We build sanding cells for joinery and bodywork shops and sell them through dealers, who install and service them. We need our own six-axis industrial robot arm, delivered with a twin sanding head.

1. Payload 16 kg, sanding head included, centred up to 150 mm in front of the tool flange. It must be held continuously in any position.
2. Reach 1,600 mm from the vertical axis to the wrist centre, over a full turn about the stand.
3. Speed of at least 90°/s on the three main joints at full load, and 360°/s on the wrist joints for light moves.
4. Return to a taught point within ±0.2 mm.
5. The head carries two of our stock air sanders, coarse and fine, used one at a time without a tool change. Each has a 125 mm pad and a 72 mm round body, and takes 450 l/min at 6 bar. The shop supplies 7 bar.
6. With its hoses on, the tool must tilt 100° each way from straight.
7. Tool flange to ISO 9409-1, 40 mm circle.
8. Our stand is 400 mm square on top. Four M16 screws come up through it on a 290 mm circle, one of them straight ahead.
9. Our cabinet stands apart and has 400 V and 230 V servo outputs. Its cables must unplug at the robot's foot.
10. Dry sanding dust, indoors: IP54 for the body, IP65 for the wrist.
11. Every joint holds when the power fails. The three main joints have mechanical end stops.
12. A dealer can change any motor with the robot on its stand, and reset its zero positions without measuring equipment.
13. Under 250 kg with the head and everything that bolts to the stand, for the dealers' cranes.
14. 300 robots a year, at a factory cost of about 12,000 euros each without the cabinet.

---

**What 16 kg at full stretch asks**

1. The lower arm is 680 mm long. The wrist centre lies 750 mm ahead of the elbow and 130 above it, and the shoulder 160 mm ahead of the vertical axis. Reach is 160 + 680 + √(750² + 130²) = 1,601 mm.
2. The flange is 110 mm past the wrist centre, so the load sits up to 761 + 110 + 150 = 1,021 mm from the elbow. It asks 16 × 9.81 × 1.021 = 160 N m there and 267 N m at the shoulder. With estimated link weights the totals are about 250 and 745 N m.
3. Each axis then compares as follows. Motor figures are rated torque times ratio, before losses.

| Axis | Needed | Reducer, rated / peak | Motor |
|---|---|---|---|
| 1 | acceleration only | 490 / 1,225 N m | 8 × 120 = 962 |
| 2 | 745 N m | 784 / 1,960 | 8 × 171 = 1,368 |
| 3 | 250 | 412 / 1,029 | 4.8 × 126 = 605 |
| 4 | 16 × 9.81 × 0.26 = 41, plus the hand's own weight | 76 / 216 | 1.27 × 82.4 = 105 |
| 5 | 41, plus the hand's own weight | 51 / 127 | 105 |
| 6 | none if centred | 21 / 44 | 1.27 × 50 = 64 |

   Axis 1 turns about 120 kg m² at full stretch, so its peak torque gives 10 rad/s².

4. A spring or gas balancer would relieve the shoulder, but the reducer carries 745 N m without one. I leave it out for cost, but the 5 % margin stays open until the links are weighed. If it goes, the shoulder needs a balancer or a larger reducer.
5. Cycloidal reducers drive axes 1 to 3 and strain-wave units axes 4 to 6. ±0.2 mm at 1.6 m is under half an arc minute, which rules out ordinary planetary gears. Each reducer brings its own main bearings.

**A full turn with the cables inside**

6. Cables outside the base would wrap round it in a full turn. Axis 1 therefore has a hollow reducer with a steel tube of 48 mm bore through it. The motor stands 108 mm to the side on the turntable and drives through 23 and 85 teeth.
7. A fixed stop pin would end the swing near 167°, because lug and buffer each take 17 mm from the middle at 153 mm radius. The lug instead pushes a pin along a slot, up to 40 mm from its middle, and the axis stops about 2° past 180° either way.

**Where the weight goes**

8. The lower arm stands beside the shoulder, with reducer and motor in line on its axis. A central arm between two cheeks would need a second bearing and a wider turntable. The side position twists the arm by about 120 N m, which the closed box carries at 120,000 / (2 × 98 × 71 × 6) = 1.4 MPa.
9. The lower arm is ductile iron with a 6 mm wall. At its narrowest, about 104 × 77 mm, the shoulder's whole peak torque would give roughly 40 MPa. Stiffness decides: aluminium of the same section would bend 2.3 times as far.
10. The castings beyond it are A356 aluminium. The forearm tube is 88 mm outside and 78 inside. The elbow's peak torque gives 1,029,000 / 25,600 = 40 MPa there.
11. The motors of axes 5 and 6 could sit in the wrist, but that would add about 25 N m at the shoulder, over half of the margin. All three wrist motors stand behind the elbow.

**Two drives through one forearm**

12. A 20 mm tube drives axis 5, and a 10 mm shaft inside it drives axis 6. Mitre gears and toothed belts in the wrist take both to the reducers.
13. Between its end supports the shaft would whirl near 2,500 rpm, and axis 6 runs it at up to 4,350. Two bushes in the tube cut the span to 485 mm and raise this to about 5,100.

**Two grits on one flange**

14. A tool changer would add weight and air couplings. Two sanders are clamped back to back instead, and half a turn of axis 6 swaps them.
15. The shafts take up the passage through axis 4, so the air runs outside in a 36 mm conduit. That costs wrist travel.

**Stand, cables and air**

16. The stand's screws come up under the base's wall, where no head or nut fits. A 30 mm steel plate, 344 mm square, takes them from below and the base's own four M16 from above.
17. Two coded connectors sit at the back of the base. The harness rises through axis 1, loops to the lower arm, runs inside it, and loops again to the elbow.
18. Two 8 mm tubes feed a regulator on the elbow's hood. Valves there send air to one sander at a time through 10 mm tube.

**Making, at 300 a year**

- Base, turntable, lower arm, elbow housing, forearm and wrist castings: sand-cast, then milled. Patterns are affordable at this volume and dies are not. Hollow shapes need cores, and most moulded sides need draft.
- Gears: 16MnCr5, turned, hobbed and case-hardened. The pinions' keyways are 0.06 mm over width, as they are hardened after broaching.
- Cross shafts, quill, bearing cartridges and hub plates: steel, turned. The two long shafts are drawn steel with hobbed splines. Running tracks are ground.
- Hood, panel and brackets: laser-cut sheet, bent where needed.
- Sanding head: mainly milled and turned 6061.
- Bought: servo motors with brakes and absolute encoders, reducers, mitre gears, belts, bearings, seals, connectors, valves and sanders.

**Assembly and service**

1. Fit centre gear and reducer to the turntable, lower it on the base, and screw it down from below. Then screw the base to its plate.
2. Add the axis 1 motor, the shoulder reducer and motor, and the lower arm.
3. Build the elbow on the bench and screw it to the arm. Add the forearm.
4. Build the wrist on the bench. Turn its pulleys until both splines slip in, then close the covers.
5. Draw in the harness, slide on the hood from behind, and fit the head.
6. Each motor comes out with its pinion, input gear or coupling. The pinion of motor 4 slides out through the wheel of axis 5, so that wheel is first turned until the teeth line up. Support the arm before removing motor 2 or 3, and the tool before removing motor 4 or 5, because the brake leaves with the motor.
7. Gauge pins set the zero of axes 1 to 4, and a blade in two slots that of axes 5 and 6.

**Check against the brief**

- Payload: to be tested. By calculation the reducers' rated torques suffice, but the 5 % left at the shoulder rests on estimated link weights. The reducers' tilting-moment ratings are to be confirmed.
- Reach and full turn: met, 1,601 mm and ±180°.
- Speed: met by motor speed and ratio, one joint at a time: 105°/s on the slowest main joint and 420°/s on the slowest wrist joint. Combined wrist moves are to be tested.
- Repeatability: to be tested. There are no encoders on the outputs.
- Two sanders: both fit. The half turn between them with the conduit on, and the air pressure at the sander, are to be tested. The drop from 6.5 bar at the regulator is to be worked out first.
- Tilt with hoses: 115° each way is planned, to be tested. The bare wrist tilts 130°. The conduit also keeps axes 4 and 6 to about half a turn.
- Flange and stand: met, with seven M6 on the 40 mm circle and four M16 threads on the 290 mm one. The plate is 344 mm square; connectors overhang behind.
- Unplugging: open. The cabinet's earth wire is not plugged but screwed to the base. It must go through the power connector, unless the buyer agrees to the screw.
- IP54 and IP65: to be tested. The hood's cable slot is open, so the motors and sockets inside need IP54 themselves. Only its bearing's own seals close the wrist's left joint; a lip seal should be added there.
- Holding and stops: all six motors have brakes, and axes 1 to 3 have buffered stops. Both are to be tested, once sized: brake 2 must hold 745 / 171 = 4.4 N m, and axis 1 can hit its 6 mm rubber buffer with ½ × 120 × 2.53² = 384 J. Over 6 mm that means at least 64 kN, so this stop needs a longer damper. Axes 5 and 6 have only software limits.
- Motor change and zero setting: met in layout.
- Mass: about 200 kg estimated, to be weighed.
- Cost: not costed; quotes must be set against the 12,000 euros before release. Sand castings, no balancer, two equal large motors and three equal small ones serve it.
- Weak spots: the elbow reducer's sixteen M6 screws in aluminium hold about 1,100 N m by friction, against a 1,029 N m peak. That joint has no dowel and needs some, or larger screws. The eight M5 screws between the hand and the axis 5 reducer are tighter still: 8 × 4.5 kN × 0.15 × 24 mm = 130 N m, against 127. A dowel backs them up.

design.py (build123d, millimetres) builds the pieces and their assembly, and ends with product, the parts list, where each made piece names the folder of its shop programs. Its other words: bodies: what moves as one, the first standing still; joins: how the copies of a body hold; joints: a tree, each at 0 in the pose drawn; stops: copies that meet at the end of a range; couples: gears, screws, belts and cables; followers: pushed along until they touch; cables: drawn only; order: each copy with the way it comes from, and how far; show: about six seconds of the product at work; stands: false if it is held, hung or bolted down; mounted: what a wall, door or bench holds; pushed: stays until it is moved on; yearly: how many are made in a year; spec: the ratings, loads, sizes and flows of such a product; drives: what moves each axis; tools: tool points with their payload. Part 1 of 5:

FILE: design.py
"""Six-axis industrial arm, 16 kg at 1.6 m, with a twin sanding head.

Each link has a frame of its own on its axis: X forward, Y to the robot's left, Z up, with the lower arm
upright and the forearm level. Castings are built in their link's frame, round pieces along their own Z.
"""

from functools import cache, partial
from math import acos, atan2, cos, degrees, hypot, pi, radians, sin, sqrt, tan
from types import SimpleNamespace as Sizes

from build123d import *


# ---------------------------------------------------------------- axes

SHOULDER_X, SHOULDER_Z = 160, 412
ARM_LENGTH = 680
ROLL_Z = 130  # axis 4 above axis 3
WRIST_X = 750
FLANGE_X = 110
POSE = dict(swing=20, shoulder=-9, elbow=27, roll=0, tilt=73, twist=-56)
LIMITS = dict(swing=(-180, 180), shoulder=(-60, 140), elbow=(-155, 80), roll=(-170, 170), tilt=(-130, 130), twist=(-360, 360))
OVERRUN = 2  # degrees from the controller's limit to the buffers of axes 2 and 3
PAYLOAD = 16

# ---------------------------------------------------------------- shop standards

DRAFT = 1.5
LEAD_IN = 0.5
EDGE_BREAK = 0.5  # round a casting's machined face, where a hand meets it
SEAL_CONE = (1, 2)  # its drop and its length
SLIP = 0.04  # comes off a spigot that is pushed in by hand
WIDE_SEAT = 0.06  # opens the widest seat, which is milled round, beyond the scatter of its size
GRIP = 0.01  # a bearing's k5 journal is so much over its size, an M7 seat as much under, and an N7 seat twice as much
SMALL_SEAT = 30  # seats up to this size are M7, and the larger ones N7
GAP = 0.2  # between the fixed and the turning part of a bought unit
DRILL_POINT = 140
PITCH = {3: 0.5, 4: 0.7, 5: 0.8, 6: 1, 8: 1.25, 10: 1.5, 12: 1.75, 16: 2}
CLEARANCE = {3: 3.4, 4: 4.5, 5: 5.5, 6: 6.6, 8: 9, 10: 11, 12: 13.5, 16: 18}
HEAD = {3: 5.5, 4: 7, 5: 8.5, 6: 10, 8: 13, 10: 16, 12: 18, 16: 24}
SOCKET = {3: 2.5, 4: 3, 5: 4, 6: 5, 8: 6, 10: 8, 12: 10, 16: 14}
COUNTERBORE = {3: 6.5, 4: 8, 5: 10, 6: 11, 8: 15, 12: 20}
CORD = Sizes(d=2, wide=1.6, deep=2.7)  # an O-ring, and the step at a bore's mouth that squeezes it 20 %
KEY, HUB_KEY = Sizes(wide=4, long=16, sunk=2.5), Sizes(wide=3, long=12, sunk=1.8)  # DIN 6885 A
KEY_ROOM = 0.3  # over a key, in its hub
KEYWAY_PLAY = 0.06  # a keyway that is hardened after broaching is so much over its width, DIN 6885 D10
PIN, SMALL_PIN = Sizes(d=8, long=16), Sizes(d=5, long=10)  # dowels that clock a flange; half of each is driven in
PIN_FLOAT = 1  # of a dowel, each way along a slot that points at the pilot or at the other dowel
PIN_PLAY = 0.03  # where two dowels share a load, the holes that slide onto them are reamed so much over
PLUG = Sizes(d=10, pitch=1, long=8, socket=5)  # DIN 906 grease plug
SET_SCREW = Sizes(m=5, long=5, socket=2.5)
CLINCH = {3: (4.2, 6.3, 1.5), 4: (5.4, 7.9, 2), 5: (6.4, 8.7, 2)}  # shank, body and its height
ZERO_SLOT = Sizes(wide=5, deep=2, long=8)  # a stepped blade drops into two of these when axis 5 or 6 is at zero

# ---------------------------------------------------------------- bought drives

MOTOR_130 = Sizes(side=130, corner=10, flange=12, pilot=110, pilot_high=5, pcd=145, m=8, body=165, brake=55, cap=48, cap_d=112,
                  shaft=22, shaft_long=45, collar=28, collar_high=6, key=8, key_high=3, end_m=6, rotor=70, power_at=140, grooves=(56, 72))
MOTOR_100 = Sizes(side=100, corner=8, flange=10, pilot=95, pilot_high=5, pcd=115, m=8, body=170, brake=28, cap=35, cap_d=84,
                  shaft=19, shaft_long=40, collar=24, collar_high=6, key=6, key_high=2.5, end_m=6, rotor=52, power_at=158, grooves=(36, 50))
MOTOR_60 = Sizes(side=60, corner=3, flange=8, pilot=50, pilot_high=3, pcd=70, m=5, body=90, brake=38, cap=28, cap_d=56,
                 shaft=14, shaft_long=30, collar=18, collar_high=4, key=5, key_high=2, end_m=5, rotor=30, power_at=70, grooves=())
MOTOR_GROOVE = Sizes(wide=3, deep=1.5)
PLUG_M23 = Sizes(thread=20, socket=10, d=25, high=28, long=72)
PLUG_M12 = Sizes(thread=12, socket=6, d=15, high=14, long=26)

BEARINGS = {"6000": (10, 26, 8), "6002": (15, 32, 9), "6003": (17, 35, 10), "6200": (10, 30, 9), "6806": (30, 42, 7),
            "6908": (40, 62, 12), "6912": (60, 85, 13), "6813": (65, 85, 10)}
JOURNAL = {size: bore + GRIP for size, (bore, _, _) in BEARINGS.items()}
SEAT = {size: d - (GRIP if d <= SMALL_SEAT else 2 * GRIP) for size, (_, d, _) in BEARINGS.items()}
SUN_SEAT = BEARINGS["6813"][1] + SLIP / 2  # H7: the centre gear's lower bearing floats, and slides in by hand
WIDTH = {size: wide for size, (_, _, wide) in BEARINGS.items()}
END_PLAY = 0.2  # of a gear between its two bearings
# Radial shaft seals
SWING_SEAL, WHEEL_SEAL, QUILL_SEAL = Sizes(bore=55, d=70, wide=8), Sizes(bore=30, d=37, wide=4), Sizes(bore=25, d=35, wide=7)
CROSS_SEAL, SHAFT_SEAL = Sizes(bore=14, d=26, wide=7), Sizes(bore=10, d=14, wide=3)

# Cycloidal reducers; z = 0 is the face on which the case is mounted, and the output looks along +z
SWING_UNIT = Sizes(d=222, flange=24, pilot=182, back=16, front=42, pcd=204, m=8, count=8, out_d=150, out=49, out_pcd=118,
                   out_m=10, out_count=9, pin=PIN, pin_at=(59, 0), bore=57, mouth=[(SUN_SEAT, 18), (78, 19)], ratio=32.54)
SHOULDER_UNIT = Sizes(d=189, flange=22, pilot=160, back=30, front=36, pcd=174, m=8, count=16, out_d=140, out=44, out_pcd=110,
                      out_m=10, out_count=12, pin=PIN, pin_at=(55, 0), bore=22, mouth=[(40, 6)], ratio=171)
ELBOW_UNIT = Sizes(d=159, flange=22, pilot=130, back=20, front=37, pcd=146, m=6, count=16, out_d=110, out=45, out_pcd=76,
                   out_m=10, out_count=9, pin=PIN, pin_at=(38, 0), bore=22, mouth=[(38, 20)], ratio=126)
# Strain wave reducers of sizes 32, 25 and 17, placed in the same way; pin_at is a radius and an angle
ROLL_UNIT = Sizes(d=142, flange=22, pilot=118, back=8, nose=0, front=22, pcd=132, m=5, count=12, out_d=115, out=47, out_pcd=100,
                  out_m=5, pin=SMALL_PIN, pin_at=(50, 90), cup=82, bore=50, hollow=36, tail=23, ratio=50)
TILT_UNIT = Sizes(d=107, flange=8, pilot=0, back=0, nose=86, front=31, pcd=96, m=5, count=10, out_d=64, out=36, out_pcd=48,
                  out_m=5, out_count=8, pin=SMALL_PIN, pin_at=(24, 0), cup=64, bore=10, hollow=0, tail=16, fit=GRIP, key_at=9, collar=0, ratio=50)
TWIST_UNIT = Sizes(d=79, flange=8, pilot=48, back=6, nose=62, front=26, pcd=71, m=4, count=8, out_d=38, out=30, out_pcd=17,
                   out_m=4, out_count=6, pin=SMALL_PIN, pin_at=(14.5, 60), cup=38, bore=10, hollow=0, tail=51, fit=-SLIP / 2, key_at=37, collar=19, ratio=50)
WAVE = Sizes(cup_at=3, cam=10, wall=4, race=8)

SWING_MESH = Sizes(module=2, pinion=23, wheel=85, wide=15, backlash=0.12)
WRIST_MESH = Sizes(module=1.25, pinion=37, wheel=61, wide=12, backlash=0.1)  # 14 m/s at top speed, in a bath of NLGI 00 grease
MITRE_25, MITRE_20 = Sizes(module=1.5, teeth=25, wide=8), Sizes(module=1.5, teeth=20, wide=6)
MITRE = Sizes(back=34, key_at=25, hub=6, shim=1)  # from the apex; the shim between hub and bearing is picked to set the backlash
MITRE_BEARING = MITRE.back + MITRE.shim
PULLEY = Sizes(teeth=24, d=37.05, wide=14, rim=2.5, rim_d=42, groove=3.2, deep=2.2, at=64)  # HTD 5M
BELT = Sizes(wide=9, thick=1.7)
IDLER = Sizes(throw=2, flats=17, m=5)  # a bearing on an eccentric: half a turn takes up 2.2 mm of belt

# ---------------------------------------------------------------- base

RISER = Sizes(side=344, thick=30, corner=30, hole=120, stand_pcd=290, edge=1)
FOOT = Sizes(side=316, thick=20, corner=30, bolts=256, m=16, spot=34, seat=18, dowel=12, dowel_at=(142, 84))
BASE_OUTSIDE = [(0, 0), (154, 0), (125, 194, 4), (121, 197, 2), (119.8, 258, 2), (114.5, 258, 1), (112.5, 192, 4), (0, 192)]
BASE_ROOM = [(0, 0), (141, 0), (140, 30), (120, 166, 12), (0, 166)]
DECK = Sizes(under=169, top=192, seat=189, well=86, well_floor=180, face_ring=95, spot=20)
BOX = Sizes(back=-180, wide=172, high=188, corner=8, draft=1, window=(128, 122), middle=102)
TUBE = Sizes(d=55, bore=48, long=146, flange_d=85, flange=4, spigot=8, pcd=72, m=4, tip=51, cone=6)  # the cone leads the seal on, DIN 3760
BELL_MOUTH = Sizes(d=54, high=7, bore=44, spigot=12, round=4, tight=0.1)  # keeps the leads off both rims of the tube
# The dog pushes this pin along its slot from either side, so that axis 1 stops 2 degrees past 180 both ways
SWING_STOP = Sizes(x=-153, long=170, wide=48, high=38, corner=6, travel=40, play=0.5, m=12, screws=144, sink=16)
STOP_PIN = Sizes(d=22, high=64, foot=38, foot_high=12, buffer=34, buffer_high=25)
SWING_ZERO = Sizes(d=8, z=248)  # a gauge pin goes through the collar into the turntable
PANEL = Sizes(wide=158, high=156, thick=4, corner=6, m=5, screws=(144, 140))
CONNECTOR = Sizes(y=38, z=118, wide=43, long=73, high=27, flange=4, foot=93, opening=(35, 60), screws=(32, 83), m=4, hood=72, gland=30)  # size 10 B
CODING = Sizes(d=4, long=8, x=12, y=26)  # on the right in one connector and on the left in the other
BATTERY = Sizes(z=53, wide=76, high=32, deep=34, screws=60, m=4, hole=7, lead_z=45)
BOARD = Sizes(z=62, wide=100, high=28, thick=1.6, screws=90, m=3, stand=8, shank=4.2)
UNION = Sizes(m=12, hex=17, nut=5, d=14, long=24, tail=16, bore=8)  # bulkhead union for 8 mm tube
PANEL_UNIONS_Z = (108, 138)
EARTH = Sizes(m=5, d=10, hole=5.3, thick=1, lug=18, barrel=5, panel=(-56, 48), base=[(-40, 12), (10, 12)], hood=(0, 110))

# ---------------------------------------------------------------- turntable

TABLE = Sizes(seat=238, under=262, top=304, d=250, roof=294, room=178, boss=104, boss_top=322, lip=58, relief=78)
PAD = Sizes(side=140, corner=16, top=332, pocket=56, floor=271, plug_z=290, relief=22, relief_deep=3)
HUB = Sizes(d=190, right=-62, left=38, edge=4, room=154, wall=26, throat=104, pad=132, pad_high=4)
PEDESTAL = [(60, 262), (172, 270, 3), (172, 286, 3), (214, 342), (160, 412), (76, 436), (44, 304), (44, 290)]
PEDESTAL_LEFT = 24
CHIN = Sizes(profile=[(136, 288, 6), (230, 288), (230, 330), (190, 320), (136, 316, 6)], ys=(-50, -14), wide=23)
DOG = Sizes(x=150, thick=24, wide=36, bottom=234, top=284)
RIB = Sizes(profile=[(100, 474), (-98, 362, 25), (-98, 295), (100, 295)], thick=16, window=58, window_at=(-8, 364))
LIFTING_EYE = Sizes(x=158, z=519, y=-4, thick=16, d=36, hole=16)
STOP = Sizes(half=30, thick=28, corner=4, edge=1, m=8, spread=20, sink=9, lug=36, pad=10)
STOP_DOWEL = Sizes(d=10, long=30, sunk=14, angles=(90, 100))  # they take the blow, and the screws only hold the block down
ZERO_EYE = Sizes(hole=10, angle=80)  # a gauge pin goes through the eye into the stop block
SHOULDER_STOP, ELBOW_STOP = (97, 117), (84, 104)  # inner and outer radius of block and lug
TAIL = Sizes(outline=[(-100, -34), (-165, -4, 18), (-165, 44, 18), (-90, 70)], thick=18, hole=16, hole_at=(-146, 20))
TABLE_PLUG = (-66, 0)
LEAD_CLAMP = Sizes(bore=16, high=56, table=(-92, 46), rib=(26, 410))  # for the leads of motors 1 and 2
CENTRE_WHEEL = Sizes(z=276, recess=70, recess_deep=3, pcd=84, m=5, count=6, sink=5.5, shoulder=71, flange_d=96)
SWING_PINION = Sizes(long=51, hub=36, well=30, well_deep=11)
END_WASHERS = {"Swing washer": (28, 6.6, 3), "Pinion washer": (20, 5.5, 3)}

# ---------------------------------------------------------------- lower arm

# height above axis 2, outer side, inner side, width
ARM_ROWS = [(-87, -168, -106, 174), (0, -192, -110, 174), (100, -218, -130, 146), (230, -238, -157, 116),
            (380, -245, -168, 104), (540, -232, -158, 108), (680, -202, -135, 134), (747, -184, -131, 134)]
ARM = Sizes(wall=6, corner=12, web=18, hole=50, pilot=4, face_ring=54, recess_deep=108, room_from=25, room_to=660, sections=22)
ARM_HUBS = [Sizes(z=0, face=-102, boss=160, recess=138, unit=SHOULDER_UNIT, stop=SHOULDER_STOP, way=1),
            Sizes(z=ARM_LENGTH, face=-128, boss=122, recess=106, unit=ELBOW_UNIT, stop=ELBOW_STOP, way=-1)]
ARM_PADS = Sizes(zs=(108, 592), y=-226, wide=48, high=26, m=6, screws=24)
ARM_RIDGES = Sizes(places=[(165, -233), (535, -237)], wide=64, high=22)
HUB_PLATE = Sizes(thick=10, spigot=10, rim=10)
BRACKET = Sizes(thick=4, head=46, head_long=44, tail=30, long=150, end=12, corner=4, ties=(92, 108, 124))
SLEEVE_D = 36
TIE = Sizes(wide=5, thick=1.2)

# ---------------------------------------------------------------- elbow

CASE = Sizes(back=-18, ledge=3, ears=52, front=82, waist=165, half=87, bottom=68, top=236, corner=14, notch=(14, 34, 214),
             wall_at=28, wall=16, wheel_room=88, pinion_room=58, ear_room=(47, 192), shoulder=56)
BARREL = Sizes(d=156, front=124, seat=118, room=112)
KNUCKLE = Sizes(d=160, left=-37, edge=6, throat=88, step=78)
BROW = Sizes(front=92, slope=32, corner=40, top=100)
CHEEK = Sizes(profile=[(0, 20), (88, 20), (114, 76, 40), (114, 196, 10), (0, 196)], thick=16)
GUSSET = Sizes(profile=[(-80, -12), (-39, -12), (48, 80), (-80, 80)], x=56, thick=20)
ROLL_STOP = Sizes(radius=86, pin=10, long=32, sunk=16, boss=22, lug=16, lug_top=92, rib_back=88)
ROLL_ZERO = 5  # a gauge pin goes through the forearm's lug into the gusset
WRIST_MOTOR_ANGLE = 45  # the motors of axes 4 and 5 stand so far to each side of the top, and all three lie on their corners
MOTOR_PLATE = Sizes(thick=16, bottom=79, m=5, screws=[(44, 89), (-44, 89), (76, 134), (-76, 134), (75, 222), (-75, 222), (0, 202)],
                    dowel=6, dowels=[(70, 112), (-70, 112)])
SPACER = Sizes(long=52, bore=34)
TILT_WHEEL = Sizes(shoulder=33, gap=3.5, journal=12)  # the same on both sides: a bearing and a seal on each journal
TILT_GEAR_X = CASE.back + TILT_WHEEL.gap  # the wheel's rear face
ROLL_GEAR_X = TILT_GEAR_X + WRIST_MESH.wide + TILT_WHEEL.gap
BUSH = Sizes(long=10, play=0.06)  # two of them lift the drive shaft's whirling speed above its top speed
PINION_HUB = 26
ROLL_WHEEL = Sizes(shoulder=46, bore=30, end=117, socket=22)
# Sliding involute splines; a neck lets the hob run out, and cones on shaft and socket lead the teeth in
TUBE_SPLINE = Sizes(module=0.8, teeth=23, backlash=0.06, long=18, neck=16, neck_long=6, neck_round=3, minor=17.5, lead=1.5)
SHAFT_SPLINE = Sizes(module=0.5, teeth=17, backlash=0.06, long=18, neck=7, neck_long=4, neck_round=2, minor=8, lead=1.5)
DRIVE_TUBE = Sizes(d=20, bore=12, engaged=26)
DRIVE_SHAFT = Sizes(d=10, start=-51, cone=(-25, -21))
COUPLING = Sizes(d=24, long=46, screw_at=12)
CHIP_ROOM = 4  # a groove at the end of a blind keyway or spline
HOOD = Sizes(thick=1.5, bend=3, edge=0.3, back=-274, front=-19, bottom=66, top=238.5, tongue=42, tongue_top=176, floor_end=-74,
             slot=44, slot_end=-124, notch=(-50, 81), m=4, screws_z=(100, 164), tongue_screw=(20, 150), spare=(20, 40, -45, 196))
COWL = Sizes(back=-200, front=-84, wide=60, high=18)
LEAD_TIE = Sizes(eye=9, reach=28, bore=26)
HOOD_UNIONS = [(-236, 198), (-236, 166)]
USER_SOCKET = Sizes(x=-238, z=114, flange=40, thick=3, d=30, long=16, hole=26, screws=31, m=3)
VALVE = Sizes(x=-102, z=196, long=74, high=78, deep=30, screws=(50, 40), m=4, plate=12, plug=10, plug_z=180)
REGULATOR = Sizes(x=-118, z=112, side=46, deep=24, gauge=50, gauge_deep=16, screws=60, m=4, foot=(70, 14), foot_thick=3)
ELBOW_BRACKET = Sizes(back=62, front=116, bottom=122, top=220, end=-16, tail=30, bend=5, m=5,
                      screws=[(72, 134), (72, 156), (96, 134), (96, 156)], ties=(-60, -43, -26))
CONDUIT_D = 36
HOLDER = Sizes(x=-68, y=-58, high=30, wide=30, wall=5, post=16, m=8, stud=11)
BASE_CLAMP = Sizes(x=-88, z=104, bore=46)
TABLE_CLAMP_Y = -102
ROLL_PLUG = (66, 130)
WHEEL_INLET, WHEEL_OUTLET = (5, 200), (-2, 100)  # on the left and on the right
ELBOW_PLUG = (BROW.front, -57, 26)

# ---------------------------------------------------------------- forearm and wrist

FOREARM = Sizes(back=126, front=505, mouth=145, mouth_deep=21, pcd=106, m=6, pockets=6, spare=(430, 445), spare_m=4)
FOREARM_OUTSIDE = [(78, 152, 50), (66, 180, 80), (44, 220, 50), (44, 456, 20), (63, 482, 14)]
FOREARM_ROOM = [(54, 96), (54, 160, 4), (39, 160, 3), (39, 455, 20), (29, 475, 20), (29, 535)]
BELL_POCKET = Sizes(seat=186, floor=44.6, wide=33, long=50, corner=3.5, spread=10)
CUFF_POCKET = Sizes(seat=490, floor=47, wide=18, long=40, corner=3.5)
WRIST_NECK = [(63, 520, 4), (46, 532, 14), (42, 580), (0, 580)]
WRIST = Sizes(side=58, fork=43, cheek=30, throat=690, corner=10, room=(528, 668, 28, 34), boss=42, relief=25, ports_x=585, ports_z=46.5)
THROAT_SCOOP = [(0, 40), (42, 40), (42, 75, 4), (33, 90, 10), (33, 125), (0, 125)]  # clears the hand at the ends of its range
# rear end, its half height, waist, its half height, nose radius, crown radius
RIGHT_SIDE = Sizes(back=524, rear=42, waist_x=670, waist=49, nose=64, crown=170, m=3, seat=10, plug_x=672,
                   screws=[(809.5, 0), (792, 42), (792, -42), (750, 59.5), (750, -59.5), (650, 43), (650, -43), (531, 36), (531, -36)])
LEFT_SIDE = Sizes(back=573, rear=51, waist_x=690, waist=47, nose=52, crown=100, m=4, seat=16, plug_x=697,
                  screws=[(580, 24), (580, -24), (628, 39), (628, -39), (646, 27), (646, -27), (661, 0)])
COVER = Sizes(high=29, wall=4, corner=6, blend=90, drop=7, plug_boss=18, plug_floor=19)
TILT_CROSS_X, TWIST_CROSS_X = 560, 610
TILT_IDLER, TWIST_IDLER = (610, 17.5), (700, 18.5)  # at mid-throw, with belts of 505 and 405
INPUT_SLEEVE = Sizes(flange_d=76, flange=8, d=42, start=482, rib=12, bore=31)
QUILL = Sizes(mouth=458, end=546, bore=11, collar=22, socket_deep=24)
CARTRIDGE = Sizes(d=40, start=28, flange_d=60, flange=4, pcd=52, m=4, throat=23.5, bearings=(MITRE_BEARING, 51))
TRUNNION = Sizes(seat=34, flange_d=82, pcd=74, shoulder=65, notch=10, notch_at=29)  # a puller's hooks go down the two notches
CIRCLIP = Sizes(groove=27.2, wide=1.3, thick=1.2, bore=22.5, gap=5)  # DIN 472, 26
CROSS_SHAFT = Sizes(d=10, start=11, end=78)
TILT_BODY = Sizes(d=92, nose=82, right=-28, left=41.5, face=62, wall=8, room=58, relief=98, throat=23.5, ports_y=8)
# ISO 9409-1, size 40: a 50 h7 pilot and a 25 H7 recess, which is free for 6.5 above the screw heads
FLANGE = Sizes(d=50, pilot=2, recess=25, recess_deep=10.5, pcd=40, m=6, deep=9, dowel=6)

# ---------------------------------------------------------------- sanding head

ADAPTER = Sizes(pilot=4, floor=9, bore=52, hole=25, long=55, pcd=63, m=5, disc_under=34, arm_pcd=88, dowels=(0, 160),
                outside=[(31, -4), (31, 14), (50, 20), (50, 34), (37, 34), (37, 55)])
HEAD_PLATE = Sizes(long=140, wide=100, thick=10, corner=6, hole=30, apart=140)
CLAMP = Sizes(x=55, thick=14, slit=6, slit_at=-8, m=5, screw_at=48, under_head=22, top_m=8, top_screws=76, bottom_m=6, bottom_screws=50, dowels=44)
BUMPER = Sizes(x=30, d=30, high=10, m=8, stud=20)
SANDER = [(0, 17), (24, 17, 14), (36, 29, 8), (36, 66), (40, 66), (40, 72), (38, 72), (42, 90), (0, 90)]
SANDER_SIZES = Sizes(grip=72, spindle=12, spindle_at=60, inlet_at=14, inlet=18, inlet_from=8, inlet_long=34)
AIR_ELBOW = Sizes(thread=12, stud=7, d=17, high=14, long=26, bore=10)  # push-in, for 10 mm tube
SANDING_PAD = [(0, 60), (6, 60), (6, 92), (46, 92), (58, 103), (0, 103)]
SANDING_DISC = Sizes(d=125, at=103, thick=9)
CONDUIT_ARM = Sizes(reach=80, angle=72, d=72, hole=32, thick=4, root=38, wide=56, spread=18, m=5)
CONDUIT_END = Sizes(d=44, long=28, nut=41, nut_thick=6, bore=26)

# ---------------------------------------------------------------- features

UP, DOWN, LEFT, RIGHT, FRONT, BACK = (0, 0, 1), (0, 0, -1), (0, 1, 0), (0, -1, 0), (1, 0, 0), (-1, 0, 0)
STANDING = (Align.CENTER, Align.CENTER, Align.MIN)
CUT = Mode.SUBTRACT


def facing(normal, x=0, y=0, z=0):
    """A plane that looks along normal. RIGHT is drawn in (x, z), FRONT in (y, z) and UP in (x, y)."""
    return Plane((x, y, z), x_dir=LEFT if normal[0] else FRONT, z_dir=normal)


def reverse(plane):
    return Plane(plane.origin, x_dir=plane.x_dir, z_dir=-plane.z_dir)


def polar(radius, angle):
    return radius * cos(radians(angle)), radius * sin(radians(angle))


def circle_of(pcd, count, start=None):
    """Evenly spaced spots; they straddle the x axis unless the first one's angle is given."""
    start = 180 / count if start is None else start
    return [polar(pcd / 2, start + 360 * k / count) for k in range(count)]


def corners_of(wide, high, x=0, y=0):
    return [(x + i * wide / 2, y + j * high / 2) for i, j in ((1, 1), (-1, 1), (-1, -1), (1, -1))]


def pair_of(apart, x=0, y=0):
    return [(x - apart / 2, y), (x + apart / 2, y)]


def flipped(spots):
    """The same spots or corners, seen from the other side of their plane."""
    return [(u, -v, *radius) for u, v, *radius in spots]


def outline(points):
    """A polygon through (u, v) or (u, v, corner radius)."""
    with BuildSketch(mode=Mode.PRIVATE) as sketch:
        flat = [p[:2] for p in points]
        turning = sum(a[0] * b[1] - a[1] * b[0] for a, b in zip(flat, flat[1:] + flat[:1]))
        Polygon(*(flat if turning > 0 else flat[::-1]), align=None)
        for u, v, radius in (p for p in points if len(p) == 3):
            fillet(sketch.vertices().sort_by_distance((u, v, 0))[0], radius)
    return sketch.sketch


def sector(inner, outer, start, end, corner):
    """A piece of a ring between two angles."""
    with BuildSketch(mode=Mode.PRIVATE) as sketch:
        Circle(outer)
        Circle(inner, mode=CUT)
        Polygon((0, 0), *(polar(2 * outer, a) for a in (start, (start + end) / 2, end)), align=None, mode=Mode.INTERSECT)
        tips = [(*polar(r, a), 0) for r in (inner, outer) for a in (start, end)]
        fillet([sketch.vertices().sort_by_distance(tip)[0] for tip in tips], corner)
    return sketch.sketch


def prism(shape, plane, length, mode=Mode.ADD, taper=0, edge=0):
    """Extrudes a sketch or a list of points from a plane; edge rounds the far end."""
    sketch = outline(shape) if isinstance(shape, list) else shape
    solid = extrude(plane * sketch, length, dir=plane.z_dir, taper=taper, mode=Mode.PRIVATE).solid()
    if edge:
        solid = solid.fillet(edge, solid.faces().sort_by(Axis(plane.origin, plane.z_dir * length))[-1].edges())
    add(solid, mode=mode)


def turned(points, plane=Plane.XY, mode=Mode.ADD):
    """Revolves (radius, height) points about a plane's normal."""
    section = Plane(plane.origin, x_dir=plane.x_dir, z_dir=-plane.y_dir) * outline(points)
    return revolve(section, Axis(plane.origin, plane.z_dir), mode=mode)


def rod(d, start, end, plane=Plane.XY, mode=Mode.ADD):
    with Locations(plane.offset(start)):
        Cylinder(d / 2, end - start, align=STANDING, mode=mode)


def block(xs, ys, zs, mode=Mode.ADD):
    with Locations((sum(xs) / 2, sum(ys) / 2, sum(zs) / 2)):
        Box(*(abs(b - a) for a, b in (xs, ys, zs)), mode=mode)


def rounded(wide, high, corner, x=0, y=0):
    return [(*p, corner) for p in corners_of(wide, high, x, y)]


def stepped(start, *steps, cones=()):
    """The outside of a shaft through (diameter, end) steps, with a lead-in at each free edge.
    The diameters in cones end in a flat cone, over which a seal's lip comes on."""
    points = []
    for k, (d, end) in enumerate(steps):
        before = steps[k - 1][0] if k else 0
        after = steps[k + 1][0] if k + 1 < len(steps) else 0
        r, (drop, long) = d / 2, SEAL_CONE if d in cones else (LEAD_IN, LEAD_IN)
        first = [(r - drop, start), (r, start + long)] if k == 0 else [(r - LEAD_IN, start), (r, start + LEAD_IN)]
        points += first if d - before > 4 * LEAD_IN else [(r, start)]
        points += [(r, end - long), (r - drop, end)] if d - after > 4 * LEAD_IN else [(r, end)]
        start = end
    return points


def shaft(points, plane=Plane.XY):
    turned([(0, points[0][1]), *points, (0, points[-1][1])], plane)


def drilled(plane, spots, d, depth, through=True):
    return Sizes(kind="drill", plane=plane, spots=spots, d=d, core=d, depth=depth, drill=depth, through=through, sink=0)


def clear(plane, spots, m, depth, sink=0):
    """Clearance holes for screws of size m, counterbored by sink."""
    holes = drilled(plane, spots, CLEARANCE[m], depth)
    holes.m, holes.sink, holes.sink_d = m, sink, COUNTERBORE.get(m)
    return holes


def spotfaced(plane, spots, d, depth):
    return Sizes(kind="spot", plane=plane, spots=spots, d=d, core=d, depth=depth, drill=depth, through=True, sink=0)


def tapped(plane, spots, m, depth, through=False, pitch=None):
    pitch = pitch or PITCH[m]
    return Sizes(kind="tap", plane=plane, spots=spots, d=m, pitch=pitch, core=round(m - pitch + 0.01, 1), depth=depth,
                 drill=depth + 3 * pitch, through=through, sink=0)


def reamed(plane, spots, d, depth, through=False):
    return Sizes(kind="ream", plane=plane, spots=spots, d=d, core=round(d, 1) - (0.2 if d < 13 else 0.25), depth=depth, drill=depth + 1.5, through=through, sink=0)


def dowelled(plane, spots, pin, driven=False):
    """Blind holes for dowels, which are driven home in one piece and stay clear of the floor in the other."""
    return reamed(plane, spots, pin.d, pin.long / 2 + (0 if driven else 1))


def slotted(plane, start, end, d, depth):
    """A slot whose round ends lie about two spots."""
    return Sizes(kind="slot", plane=plane, spots=[start, end], d=d, depth=depth)


def dowel_slot(plane, spot, d, depth, toward=(0, 0)):
    """It points at the pilot or dowel that centres a piece, so that its flanks only clock the piece."""
    way = (Vector(spot) - Vector(toward)).normalized() * PIN_FLOAT
    return slotted(plane, tuple(Vector(spot) - way)[:2], tuple(Vector(spot) + way)[:2], d, depth)


def clocking_slot(plane, unit):
    """It takes a reducer's dowel."""
    return dowel_slot(plane, *flipped([polar(*unit.pin_at)]), unit.pin.d, unit.pin.long / 2 + LEAD_IN)


def zero_slot(plane, edge, way):
    """A gauge slot that runs in from an edge, along the plane's x."""
    return slotted(plane, (edge, 0), (edge + way * (ZERO_SLOT.long - ZERO_SLOT.wide / 2), 0), ZERO_SLOT.wide, ZERO_SLOT.deep)


def key_seat(key, d, middle):
    """On the +X side of a shaft along Z."""
    along = Plane((d / 2, 0, 0), x_dir=UP, z_dir=FRONT)
    return slotted(along, *pair_of(key.long - key.wide, middle), key.wide, key.sunk)


def bored(plane, *steps, fits=(), sealed=False, lead=LEAD_IN):
    """A bore of (diameter, depth) steps. fits names the H7, M7 and N7 diameters; sealed puts an O-ring's step at the mouth."""
    steps = [(steps[0][0] + 2 * CORD.wide, CORD.deep)] * sealed + list(steps)
    chamfers = [lead if k == 0 else LEAD_IN * (d in fits and steps[k - 1][0] - d >= 6) for k, (d, _) in enumerate(steps)]
    return Sizes(kind="bore", plane=plane, spots=[(0, 0)], steps=steps, fits=fits, chamfers=chamfers)


def face_step(bore, face):
    """The step in a bore's floor, at that depth, for an O-ring that seals against a flat face."""
    return bore + 2 * CORD.d, face + CORD.wide


def grease_port(plane, depth):
    return tapped(plane, [(0, 0)], PLUG.d, depth, through=True, pitch=PLUG.pitch)


def hole_profile(holes):
    """Half the section of one hole or bore, from its mouth down."""
    if holes.kind == "bore":
        points, top = [], 0
        for (d, depth), lead in zip(holes.steps, holes.chamfers):
            points += [(d / 2 + lead, -top), (d / 2, -top - lead)] if lead else [(d / 2, -top)]
            points.append((d / 2, -depth))
            top = depth
        return [(0, 0), *points, (0, -top)]
    r, core = holes.d / 2, holes.core / 2
    points = [(holes.sink_d / 2, 0), (holes.sink_d / 2, -holes.sink)] if holes.sink else []
    points += [(r, -holes.sink), (r, -holes.depth)]
    if holes.through:
        return [(0, 0), *points, (0, -holes.depth)]
    if core < r:
        points += [(core, -holes.depth), (core, -holes.drill)]
    return [(0, 0), *points, (0, -holes.drill - core / tan(radians(DRILL_POINT / 2)))]


def slot_outline(slot):
    start, end = (Vector(spot) for spot in slot.spots)
    with BuildSketch(mode=Mode.PRIVATE) as sketch:
        SlotCenterPoint((start + end) / 2, end, slot.d)
    return sketch.sketch


def machine(*features):
    """Cuts hole patterns, bores and slots into the piece that is being built."""
    for feature in features:
        if feature.kind == "slot":
            prism(slot_outline(feature), feature.plane.offset(-feature.depth), feature.depth + LEAD_IN, CUT)
            continue
        cutter = turned(hole_profile(feature), mode=Mode.PRIVATE)
        with Locations(feature.plane), Locations(*feature.spots):
            add(cutter, mode=CUT)


def every(features):
    return list(vars(features).values())


def flank(module, teeth, backlash):
    """Points (radius, half angle in degrees) up one side of a 20 degree involute tooth."""
    pitch_r = module * teeth / 2
    base = pitch_r * cos(radians(20))
    low, tip = max(base, pitch_r - 1.25 * module), pitch_r + module

    def involute(r):
        return tan(acos(base / r)) - acos(base / r)

    half = (pi * module / 2 - backlash) / (2 * pitch_r) + involute(pitch_r)
    return [(r, degrees(half - involute(r))) for r in (low, (low + tip) / 2, tip)]


def cut_teeth(mesh, teeth, start, end):
    """Cuts the tooth gaps into a blank; a tooth stands on +X."""
    side = flank(mesh.module, teeth, mesh.backlash)
    step, root = 360 / teeth, mesh.module * (teeth / 2 - 1.25)
    with BuildSketch(mode=Mode.PRIVATE) as gap:
        with BuildLine():
            near, far = [polar(r, a) for r, a in side], [polar(r, step - a) for r, a in side]
            floor = [polar(root, side[0][1]), polar(root, step - side[0][1])] if side[0][0] > root + 0.01 else []
            ThreePointArc(*near)
            ThreePointArc(*far)
            Polyline(near[0], *floor, far[0])
            Polyline(near[-1], polar(side[-1][0] + mesh.module, step / 2), far[-1])
        make_face()
    cutter = extrude(gap.sketch, end - start, dir=UP, mode=Mode.PRIVATE)
    with Locations((0, 0, start)), PolarLocations(0, teeth):
        add(cutter, mode=CUT)


def tip_d(mesh, teeth):
    return mesh.module * (teeth + 2)


def spline_spans(spline, end, inward):
    """From and to of the teeth and of the neck on that end of a shaft."""
    stations = [end + inward * z for z in (0, spline.long, spline.long + spline.neck_long)]
    return Sizes(teeth=sorted(stations[:2]), neck=sorted(stations[1:]))


def cut_spline(spline, spans):
    turned(rounded(2 * spline.neck, spline.neck_long + 2 * spline.neck_round, spline.neck_round, 1.5 * spline.neck, sum(spans.neck) / 2), mode=CUT)
    cut_teeth(spline, spline.teeth, *spans.teeth)


def spline_broach(spline):
    """The section that is broached into a spline's socket; it takes a tooth on +X."""
    side = flank(spline.module, spline.teeth, -spline.backlash / 2)
    side[-1] = side[-1][0] + spline.module / 4, side[-1][1]
    tooth = [(r, -a) for r, a in side] + side[::-1]
    return [polar(r, a + 360 * k / spline.teeth) for k in range(spline.teeth) for r, a in tooth]


def keyway_top(motor):
    return motor.shaft / 2 + motor.key_high + KEY_ROOM


def key_top(key, d):
    return d / 2 - key.sunk + key.wide


def cut_keyway(motor, start, end, play=0):
    half = (motor.key + play) / 2
    block((0, keyway_top(motor)), (-half, half), (start, end), CUT)


def cut_hub_keyway(key, d, start, end):
    block((0, key_top(key, d) + KEY_ROOM), (-key.wide / 2, key.wide / 2), (start, end), CUT)


def blend(builder, radius):
    """Rounds the seams that the last feature made with the body."""
    fillet(builder.edges(Select.NEW), radius)


def end_rim(shape, way):
    """The outline of the flat face that lies furthest along that way."""
    along = Axis((0, 0, 0), way)
    return shape.faces().filter_by(along).sort_by(along)[-1].outer_wire()


def eye(sizes, foot_z):
    """A cast ear across Y whose flanks spread toward its foot."""
    with BuildSketch(mode=Mode.PRIVATE) as ear:
        with Locations((sizes.x, sizes.z)):
            Circle(sizes.d / 2)
        lean = 15 if sizes.z > foot_z else -15
        u, v = polar(sizes.d / 2, lean)
        spread = u + (sizes.z + v - foot_z) * tan(radians(lean))
        add(outline([(sizes.x - u, sizes.z + v), (sizes.x + u, sizes.z + v), (sizes.x + spread, foot_z), (sizes.x - spread, foot_z)]))
    prism(ear.sketch, facing(RIGHT, y=sizes.y + sizes.thick), sizes.thick)


def zero_spot(radii):
    return polar(sum(radii) / 2, ZERO_EYE.angle)


def stop_reach(radii):
    """Degrees from the middle of a stop block, at the controller's limit, to the lug that its pad meets."""
    return STOP.half + degrees(STOP.pad / (radii[0] + STOP.corner)) + OVERRUN


# ---------------------------------------------------------------- base

ANCHORS = corners_of(FOOT.bolts, FOOT.bolts)
FOOT_DOWELS = [FOOT.dowel_at, *flipped([FOOT.dowel_at])]
PANEL_SCREWS = corners_of(*PANEL.screws) + pair_of(PANEL.screws[0])
SWING_STOP_SEAT = Plane((SWING_STOP.x, 0, DECK.top), x_dir=LEFT, z_dir=UP)
SWING_STOP_OUTLINE = rounded(SWING_STOP.long, SWING_STOP.wide, SWING_STOP.corner)
COLLAR = BASE_OUTSIDE[3][0]

BASE = Sizes(
    anchors=clear(facing(UP, z=FOOT.thick), ANCHORS, FOOT.m, FOOT.thick),
    anchor_seats=spotfaced(facing(UP, z=FOOT.thick), ANCHORS, FOOT.spot, FOOT.thick - FOOT.seat),
    dowel=reamed(facing(DOWN), FOOT_DOWELS[1:], FOOT.dowel, FOOT.dowel),
    slot=dowel_slot(facing(DOWN), FOOT_DOWELS[0], FOOT.dowel, FOOT.dowel, toward=FOOT_DOWELS[1]),
    seat=bored(facing(UP, z=DECK.top), (SWING_UNIT.out_d, DECK.top - DECK.seat), face_step(DECK.face_ring, DECK.top - DECK.seat),
               (DECK.well, DECK.top - DECK.well_floor), fits=(SWING_UNIT.out_d,)),
    tube_seat=bored(facing(UP, z=DECK.well_floor), (TUBE.d, DECK.well_floor - BASE_ROOM[-1][1]), fits=(TUBE.d,), sealed=True),
    clamp=tapped(facing(UP, z=DECK.top), [(BASE_CLAMP.x, 0)], HOLDER.m, DECK.top - BASE_ROOM[-1][1], through=True),
    carrier=clear(facing(UP, z=DECK.seat), circle_of(SWING_UNIT.out_pcd, SWING_UNIT.out_count), SWING_UNIT.out_m, DECK.seat - DECK.under),
    carrier_seats=spotfaced(facing(DOWN, z=BASE_ROOM[-1][1]), circle_of(SWING_UNIT.out_pcd, SWING_UNIT.out_count), DECK.spot,
                            DECK.under - BASE_ROOM[-1][1]),
    tube=tapped(facing(UP, z=DECK.well_floor), circle_of(TUBE.pcd, 4), TUBE.m, 8),
    panel=tapped(facing(BACK, x=BOX.back, z=BOX.middle), PANEL_SCREWS, PANEL.m, 10),
    pin=clocking_slot(facing(UP, z=DECK.seat), SWING_UNIT),
    stop=tapped(SWING_STOP_SEAT, pair_of(SWING_STOP.screws), SWING_STOP.m, 21),
    zero=reamed(facing(BACK, x=-COLLAR, z=SWING_ZERO.z), [(0, 0)], SWING_ZERO.d, SWING_ZERO.d, through=True),
    earth=tapped(facing(BACK, x=BOX.back), flipped(EARTH.base), EARTH.m, 10),
)
RISER_PLATE = Sizes(
    anchors=tapped(facing(UP), ANCHORS, FOOT.m, RISER.thick, through=True),
    stand=tapped(facing(UP), circle_of(RISER.stand_pcd, 4, 0), FOOT.m, RISER.thick, through=True),  # for the stand's screws
    dowels=reamed(facing(UP), FOOT_DOWELS, FOOT.dowel, RISER.thick, through=True),
)


def riser_blank():
    with BuildSketch(mode=Mode.PRIVATE) as blank:
        RectangleRounded(RISER.side, RISER.side, RISER.corner)
        Circle(RISER.hole / 2, mode=CUT)
    return blank.sketch


def make_riser_plate():
    with BuildPart() as plate:
        prism(riser_blank(), facing(DOWN), RISER.thick)
        chamfer(plate.faces().filter_by(Axis.Z).edges(), RISER.edge)
        machine(*every(RISER_PLATE))
    return plate.part


def base_skin(stock=0):
    """stock: what the casting has on top of the stop's pad."""
    with BuildPart() as skin:
        turned(BASE_OUTSIDE)
        reach = -BOX.back + BOX.high * tan(radians(BOX.draft)) + 2.5
        prism(rounded(reach, BOX.wide + 2 * BOX.corner, BOX.corner, x=-reach / 2), Plane.XY, BOX.high, taper=BOX.draft, edge=4)
        blend(skin, 3)
        prism(rounded(FOOT.side, FOOT.side, FOOT.corner), Plane.XY, FOOT.thick, taper=DRAFT, edge=3)
        blend(skin, 2.5)
        prism(SWING_STOP_OUTLINE, SWING_STOP_SEAT.offset(BOX.high - DECK.top), DECK.top - BOX.high + stock, taper=DRAFT)
    return skin.part


def base_room():
    with BuildPart() as room:
        turned(BASE_ROOM)
        prism(rounded(*BOX.window, BOX.corner), facing(BACK, z=BOX.middle), -BOX.back)
        blend(room, 5)
    return room.part


def make_base():
    with BuildPart() as base:
        add(base_skin())
        split(bisect_by=facing(FRONT, x=BOX.back))
        chamfer(end_rim(base, DOWN).edges() + end_rim(base, BACK).edges(), EDGE_BREAK)
        add(base_room(), mode=CUT)
        machine(*every(BASE))
    return base.part


STOP_HOUSING = Sizes(
    slot=slotted(facing(DOWN), *pair_of(2 * SWING_STOP.travel - SWING_STOP.play), STOP_PIN.d + SWING_STOP.play, SWING_STOP.high),
    pocket=slotted(facing(DOWN), *pair_of(2 * SWING_STOP.travel - SWING_STOP.play), STOP_PIN.foot + SWING_STOP.play, STOP_PIN.foot_high + GAP),
    screws=clear(facing(UP, z=SWING_STOP.high), pair_of(SWING_STOP.screws), SWING_STOP.m, SWING_STOP.high, SWING_STOP.sink),
)
STOP_PIN_OUTSIDE = stepped(0, (STOP_PIN.foot, STOP_PIN.foot_high), (STOP_PIN.d, STOP_PIN.high))


def make_swing_stop_housing():
    with BuildPart() as housing:
        prism(SWING_STOP_OUTLINE, Plane.XY, SWING_STOP.high)
        machine(*every(STOP_HOUSING))
    return housing.part


def make_swing_stop_pin():
    return round_piece(STOP_PIN_OUTSIDE)


# ---------------------------------------------------------------- turntable

SWING_MOTOR_Y = SWING_MESH.module * (SWING_MESH.pinion + SWING_MESH.wheel) / 2
SWING_SEAT = facing(DOWN, z=TABLE.seat)
SWING_MOTOR_SEAT = facing(UP, y=SWING_MOTOR_Y, z=PAD.top)
SHOULDER_SEAT = facing(RIGHT, SHOULDER_X, HUB.right, SHOULDER_Z)
SHOULDER_MOTOR_SEAT = facing(LEFT, SHOULDER_X, HUB.left, SHOULDER_Z)
HUB_WIDE = HUB.left - HUB.right
SWING_SEAL_Z = TABLE.roof + WIDTH["6813"] + 2
# The lug fills the part of the circle that the arm's stop block never sweeps.
SHOULDER_LUG = (90 - LIMITS["shoulder"][0] + stop_reach(SHOULDER_STOP), 450 - LIMITS["shoulder"][1] - stop_reach(SHOULDER_STOP))
SHOULDER_EYE = Sizes(x=SHOULDER_X - zero_spot(SHOULDER_STOP)[0], z=SHOULDER_Z + zero_spot(SHOULDER_STOP)[1], y=HUB.right, thick=16, d=30)

TURNTABLE = Sizes(
    swing_seat=bored(SWING_SEAT, (SWING_UNIT.pilot + WIDE_SEAT, SWING_UNIT.back + 2), sealed=True),
    swing_case=tapped(SWING_SEAT, circle_of(SWING_UNIT.pcd, SWING_UNIT.count), SWING_UNIT.m, 19),
    centre=bored(facing(DOWN, z=TABLE.roof), (SEAT["6813"], WIDTH["6813"] + END_PLAY), (TABLE.relief, SWING_SEAL_Z - TABLE.roof),
                 (SWING_SEAL.d, SWING_SEAL_Z + SWING_SEAL.wide - TABLE.roof), (TABLE.lip, TABLE.boss_top - TABLE.roof),
                 fits=(SEAT["6813"], SWING_SEAL.d)),
    swing_pilot=bored(SWING_MOTOR_SEAT, (MOTOR_130.pilot, MOTOR_130.pilot_high + 1), (PAD.pocket, PAD.top - PAD.floor),
                      fits=(MOTOR_130.pilot,), sealed=True),
    swing_motor=tapped(SWING_MOTOR_SEAT, circle_of(MOTOR_130.pcd, 4), MOTOR_130.m, 16),
    shoulder_seat=bored(SHOULDER_SEAT, (SHOULDER_UNIT.pilot, SHOULDER_UNIT.back + 2), fits=(SHOULDER_UNIT.pilot,), sealed=True),
    shoulder_case=tapped(SHOULDER_SEAT, circle_of(SHOULDER_UNIT.pcd, SHOULDER_UNIT.count), SHOULDER_UNIT.m, 15),
    shoulder_pilot=bored(SHOULDER_MOTOR_SEAT, (MOTOR_130.pilot, HUB.wall), fits=(MOTOR_130.pilot,), sealed=True),
    shoulder_motor=tapped(SHOULDER_MOTOR_SEAT, circle_of(MOTOR_130.pcd, 4), MOTOR_130.m, 16),
    lifting_eye=drilled(facing(LEFT, LIFTING_EYE.x, LIFTING_EYE.y + LIFTING_EYE.thick, LIFTING_EYE.z), [(0, 0)], LIFTING_EYE.hole, LIFTING_EYE.thick),
    zero_eye=reamed(facing(RIGHT, y=HUB.right), [(SHOULDER_EYE.x, SHOULDER_EYE.z)], ZERO_EYE.hole, SHOULDER_EYE.thick, through=True),
    zero=reamed(facing(BACK, x=-SWING_UNIT.d / 2, z=SWING_ZERO.z), [(0, 0)], SWING_ZERO.d, 10),
    table_leads=tapped(facing(UP, *LEAD_CLAMP.table, TABLE.top), [(0, 0)], HOLDER.m, HOLDER.stud + 2),
    rib_leads=tapped(facing(LEFT, LEAD_CLAMP.rib[0], HUB.right + RIB.thick, LEAD_CLAMP.rib[1]), [(0, 0)], HOLDER.m, RIB.thick, through=True),
    tail_eye=drilled(facing(UP, z=TABLE.under + TAIL.thick), [TAIL.hole_at], TAIL.hole, TAIL.thick),
    swing_inlet=grease_port(facing(BACK, -PAD.side / 2, SWING_MOTOR_Y, PAD.plug_z), 14),
    swing_passage=drilled(facing(BACK, -PAD.side / 2, SWING_MOTOR_Y, PAD.plug_z), [(0, 0)], PLUG.d - PLUG.pitch, (PAD.side - PAD.pocket) / 2 + 2),
    clamp=tapped(facing(UP, RIB.window_at[0], TABLE_CLAMP_Y, TABLE.top), [(0, 0)], HOLDER.m, HOLDER.stud + 2),
    swing_outlet=grease_port(facing(UP, *TABLE_PLUG, TABLE.top), TABLE.top - TABLE.roof),
    shoulder_inlet=grease_port(facing(UP, SHOULDER_X, (HUB.right + LIFTING_EYE.y + SHOULDER_EYE.thick) / 2, SHOULDER_Z + HUB.d / 2), (HUB.d - HUB.room) / 2 + 1),
)

def turntable_skin():
    skirt, rim, boss = SWING_UNIT.d / 2, TABLE.d / 2, TABLE.boss / 2
    with BuildPart() as skin:
        turned([(0, TABLE.seat), (skirt - 1, TABLE.seat), (skirt, TABLE.under), (rim, TABLE.under),
                (rim - 1.5, TABLE.top, 5), (boss, TABLE.top, 4), (boss - 1, TABLE.boss_top, 4), (0, TABLE.boss_top)])
        prism(rounded(PAD.side, PAD.side, PAD.corner, y=SWING_MOTOR_Y), facing(UP, z=TABLE.under), PAD.top - TABLE.under, taper=DRAFT)
        blend(skin, 2.5)
        prism(TAIL.outline, facing(UP, z=TABLE.under), TAIL.thick, taper=DRAFT)
        blend(skin, 4)
        x, y = PAD.side / 2, SWING_MOTOR_Y - PAD.side / 2  # the corner under the hub is cast low
        prism([(x, y), (x, y + PAD.relief), (x - PAD.relief, y)], facing(UP, z=PAD.top - PAD.relief_deep), PAD.relief_deep, CUT)
        add(shoulder_hub())
        dog = [(-DOG.wide / 2, DOG.top), (-DOG.wide / 2 + 2, DOG.bottom, 12), (DOG.wide / 2 - 2, DOG.bottom, 12), (DOG.wide / 2, DOG.top)]
        prism(dog, facing(FRONT, x=DOG.x), DOG.thick, edge=3)
        for y in CHIN.ys:
            prism(CHIN.profile, facing(RIGHT, y=y + CHIN.wide), CHIN.wide, CUT)
    return skin.part


def shoulder_hub():
    """The housing of axis 2 on its pedestal, with its rib, stop lug and eyes."""
    outside = facing(LEFT, y=HUB.right)
    with BuildPart() as hub:
        turned([(0, HUB.pad_high - HUB_WIDE), (HUB.d / 2, HUB.pad_high - HUB_WIDE, HUB.edge), (HUB.d / 2, 0), (0, 0)], SHOULDER_SEAT)
        prism(rounded(HUB.pad, HUB.pad, MOTOR_130.corner), SHOULDER_MOTOR_SEAT, -HUB.pad_high)
        eye(LIFTING_EYE, SHOULDER_Z + HUB.room / 2)
        blend(hub, 4)
        prism(flipped(PEDESTAL), outside, PEDESTAL_LEFT - HUB.right)
        blend(hub, 5)
        prism(flipped(RIB.profile), outside, RIB.thick, edge=4)
        blend(hub, 3)
        rod(RIB.window, 0, RIB.thick, facing(LEFT, RIB.window_at[0], HUB.right, RIB.window_at[1]), CUT)
        eye(SHOULDER_EYE, SHOULDER_Z + HUB.room / 2)
        blend(hub, 3)
        prism(sector(*SHOULDER_STOP, *SHOULDER_LUG, STOP.corner), SHOULDER_SEAT, STOP.lug, edge=3)
    return hub.part


def gear_room():
    gear = TABLE.room / 2
    with BuildPart() as room:
        turned([(0, TABLE.seat), (gear, TABLE.seat), (gear, TABLE.roof, 3), (0, TABLE.roof)])
    return room.part


def shoulder_room():
    room, throat, wall = HUB.room / 2, HUB.throat / 2, HUB.wall - HUB_WIDE
    with BuildPart() as hollow:
        turned([(0, 0), (room, 0), (room, wall, 8), (throat, wall), (throat, -HUB_WIDE), (0, -HUB_WIDE)], SHOULDER_SEAT)
    return hollow.part


def make_turntable():
    with BuildPart() as turntable:
        add(turntable_skin())
        add([gear_room(), shoulder_room()], mode=CUT)
        machine(*every(TURNTABLE))
    return turntable.part


# ---------------------------------------------------------------- lower arm

def stop_screws(radii, way):
    return [polar(sum(radii) / 2, 90 * way + a) for a in (-STOP.spread, STOP.spread)]


def stop_dowels(radii, way):
    return [polar(way * sum(radii) / 2, a) for a in STOP_DOWEL.angles]


def plate_d(unit):
    return unit.out_pcd + 2 * HUB_PLATE.rim


def arm_hub_features(hub):
    inner, outer = facing(LEFT, y=hub.face, z=hub.z), facing(RIGHT, y=hub.face - ARM.pilot - ARM.web, z=hub.z)
    return Sizes(
        pilot=bored(inner, (hub.unit.out_d, ARM.pilot), face_step(ARM.face_ring, ARM.pilot), fits=(hub.unit.out_d,)),
        hole=bored(outer, (ARM.hole, ARM.web), fits=(ARM.hole,), sealed=True),
        screws=clear(inner.offset(-ARM.pilot), circle_of(hub.unit.out_pcd, hub.unit.out_count), hub.unit.out_m, ARM.web),
        pin=clocking_slot(inner.offset(-ARM.pilot), hub.unit),
        stop=tapped(inner, stop_screws(hub.stop, -hub.way), STOP.m, 14),
        stop_dowels=reamed(inner, stop_dowels(hub.stop, -hub.way), STOP_DOWEL.d, STOP_DOWEL.sunk),
    )


ARM_ENDS = [arm_hub_features(hub) for hub in ARM_HUBS]
ARM_BRACKET_HOLES = [tapped(facing(RIGHT, y=ARM_PADS.y, z=z), pair_of(ARM_PADS.screws), ARM_PADS.m, 16, through=True) for z in ARM_PADS.zs]


def arm_row(z):
    """Outer side, inner side and width at a height, on a smooth curve through the rows."""
    k = max(i for i, row in enumerate(ARM_ROWS[:-1]) if row[0] <= z)
    before, low, high, after = (ARM_ROWS[min(max(i, 0), len(ARM_ROWS) - 1)] for i in range(k - 1, k + 3))
    step = high[0] - low[0]
    t = (z - low[0]) / step
    sizes = []
    for i in (1, 2, 3):
        slope_low = 0 if i == 3 and low[0] == 0 else (high[i] - before[i]) / (high[0] - before[0])
        slope_high = 0 if i == 3 and high[0] == ARM_LENGTH else (after[i] - low[i]) / (after[0] - low[0])
        sizes.append((1 + 2 * t) * (1 - t) ** 2 * low[i] + t * (1 - t) ** 2 * step * slope_low
                     + t * t * (3 - 2 * t) * high[i] + t * t * (t - 1) * step * slope_high)
    if not 0 <= z <= ARM_LENGTH:
        radius, beyond = (ARM_ROWS[0][3] / 2, z) if z < 0 else (ARM_ROWS[-1][3] / 2, z - ARM_LENGTH)
        sizes[2] = 2 * sqrt(radius ** 2 - beyond ** 2)
    return sizes


def arm_section(z, wall=0):
    """A rounded box whose two sides lean in from the parting at x = 0."""
    outer, inner, wide = arm_row(z)
    outer, inner, half = outer + wall, inner - wall, wide / 2 - wall
    lean, corner = half * tan(radians(DRAFT)), min(ARM.corner - wall / 2, half / 3)
    return Plane.XY.offset(z) * outline([(0, outer), (half, outer + lean, corner), (half, inner - lean, corner),
                                         (0, inner), (-half, inner - lean, corner), (-half, outer + lean, corner)])


@cache
def arm_loft():
    turns = (84, 75, 64, 52, 38, 20)
    heights = [-ARM_ROWS[0][3] / 2 * sin(radians(a)) for a in turns]
    heights += [ARM_LENGTH * k / ARM.sections for k in range(ARM.sections + 1)]
    heights += [ARM_LENGTH + ARM_ROWS[-1][3] / 2 * sin(radians(a)) for a in turns[::-1]]
    with BuildPart() as body:
        loft([arm_section(z) for z in heights])
    return body.part


def arm_skin():
    with BuildPart() as skin:
        add(arm_loft())
        for hub in ARM_HUBS:
            prism(hub_boss(hub), facing(RIGHT, y=hub.face, z=hub.z), STOP.lug)
            blend(skin, 2.5)
        for z in ARM_PADS.zs:
            prism(rounded(ARM_PADS.wide, ARM_PADS.high, 6), facing(LEFT, y=ARM_PADS.y, z=z), ARM.corner)
        for z, y in ARM_RIDGES.places:
            prism(rounded(ARM_RIDGES.wide, ARM_RIDGES.high, 8), facing(RIGHT, y=y + ARM.corner, z=z), ARM.corner, edge=2)
    return skin.part


def hub_boss(hub):
    """The outline of the boss that meets a reducer, with the pad for the stop block."""
    with BuildSketch(mode=Mode.PRIVATE) as boss:
        Circle(hub.boss / 2)
        add(sector(hub.boss / 2 - ARM.wall, hub.stop[1], 90 * hub.way - STOP.half + 3, 90 * hub.way + STOP.half - 3, STOP.corner))
        fillet([v for v in boss.vertices() if abs(Vector(v).length - hub.boss / 2) < 0.01 and abs(v.Y) > 1], ARM.corner)
    return boss.sketch


def arm_room():
    with BuildPart() as room:
        count = ARM.sections // 2
        loft([arm_section(ARM.room_from + (ARM.room_to - ARM.room_from) * k / count, ARM.wall) for k in range(count + 1)])
        for hub, end in zip(ARM_HUBS, ARM_ENDS):
            floor = end.hole.plane
            rod(2 * hub.stop[1] + 2 * ARM.wall, -2 * ARM.web, ARM.wall, floor, CUT)
            rod(hub.recess, 0, ARM.recess_deep, floor)
        for z, y in ARM_RIDGES.places:  # the wall follows the ridges at its own thickness
            hollow = rounded(ARM_RIDGES.wide - 2 * ARM.wall, ARM_RIDGES.high - 2 * ARM.wall, 4)
            prism(hollow, facing(RIGHT, y=y + ARM.wall + ARM.corner, z=z), ARM.corner, edge=2)
    return room.part


def make_lower_arm():
    with BuildPart() as arm:
        add(arm_skin())
        add(arm_room(), mode=CUT)
        machine(*every(ARM_ENDS[0]), *every(ARM_ENDS[1]), *ARM_BRACKET_HOLES)
    return arm.part


# ---------------------------------------------------------------- elbow housing

ELBOW_SEAT = facing(RIGHT, y=-CASE.half)
ELBOW_MOTOR_SEAT = facing(LEFT, y=KNUCKLE.left)
ROLL_SEAT = facing(FRONT, x=BARREL.seat, z=ROLL_Z)
CASE_BACK = facing(BACK, x=CASE.back)
ELBOW_LUG = (LIMITS["elbow"][1] + stop_reach(ELBOW_STOP) - 90, LIMITS["elbow"][0] - stop_reach(ELBOW_STOP) + 270)
ELBOW_EYE = Sizes(x=zero_spot(ELBOW_STOP)[0], z=-zero_spot(ELBOW_STOP)[1], y=-CASE.half, thick=14, d=28)
WHEEL_PORTS = [facing(LEFT, WHEEL_INLET[0], CASE.half, WHEEL_INLET[1]), facing(RIGHT, WHEEL_OUTLET[0], -CASE.half, WHEEL_OUTLET[1])]
BROW_Z = (BROW.front * cos(radians(BROW.slope)) - KNUCKLE.d / 2) / sin(radians(BROW.slope))  # its underside leaves the knuckle at a tangent
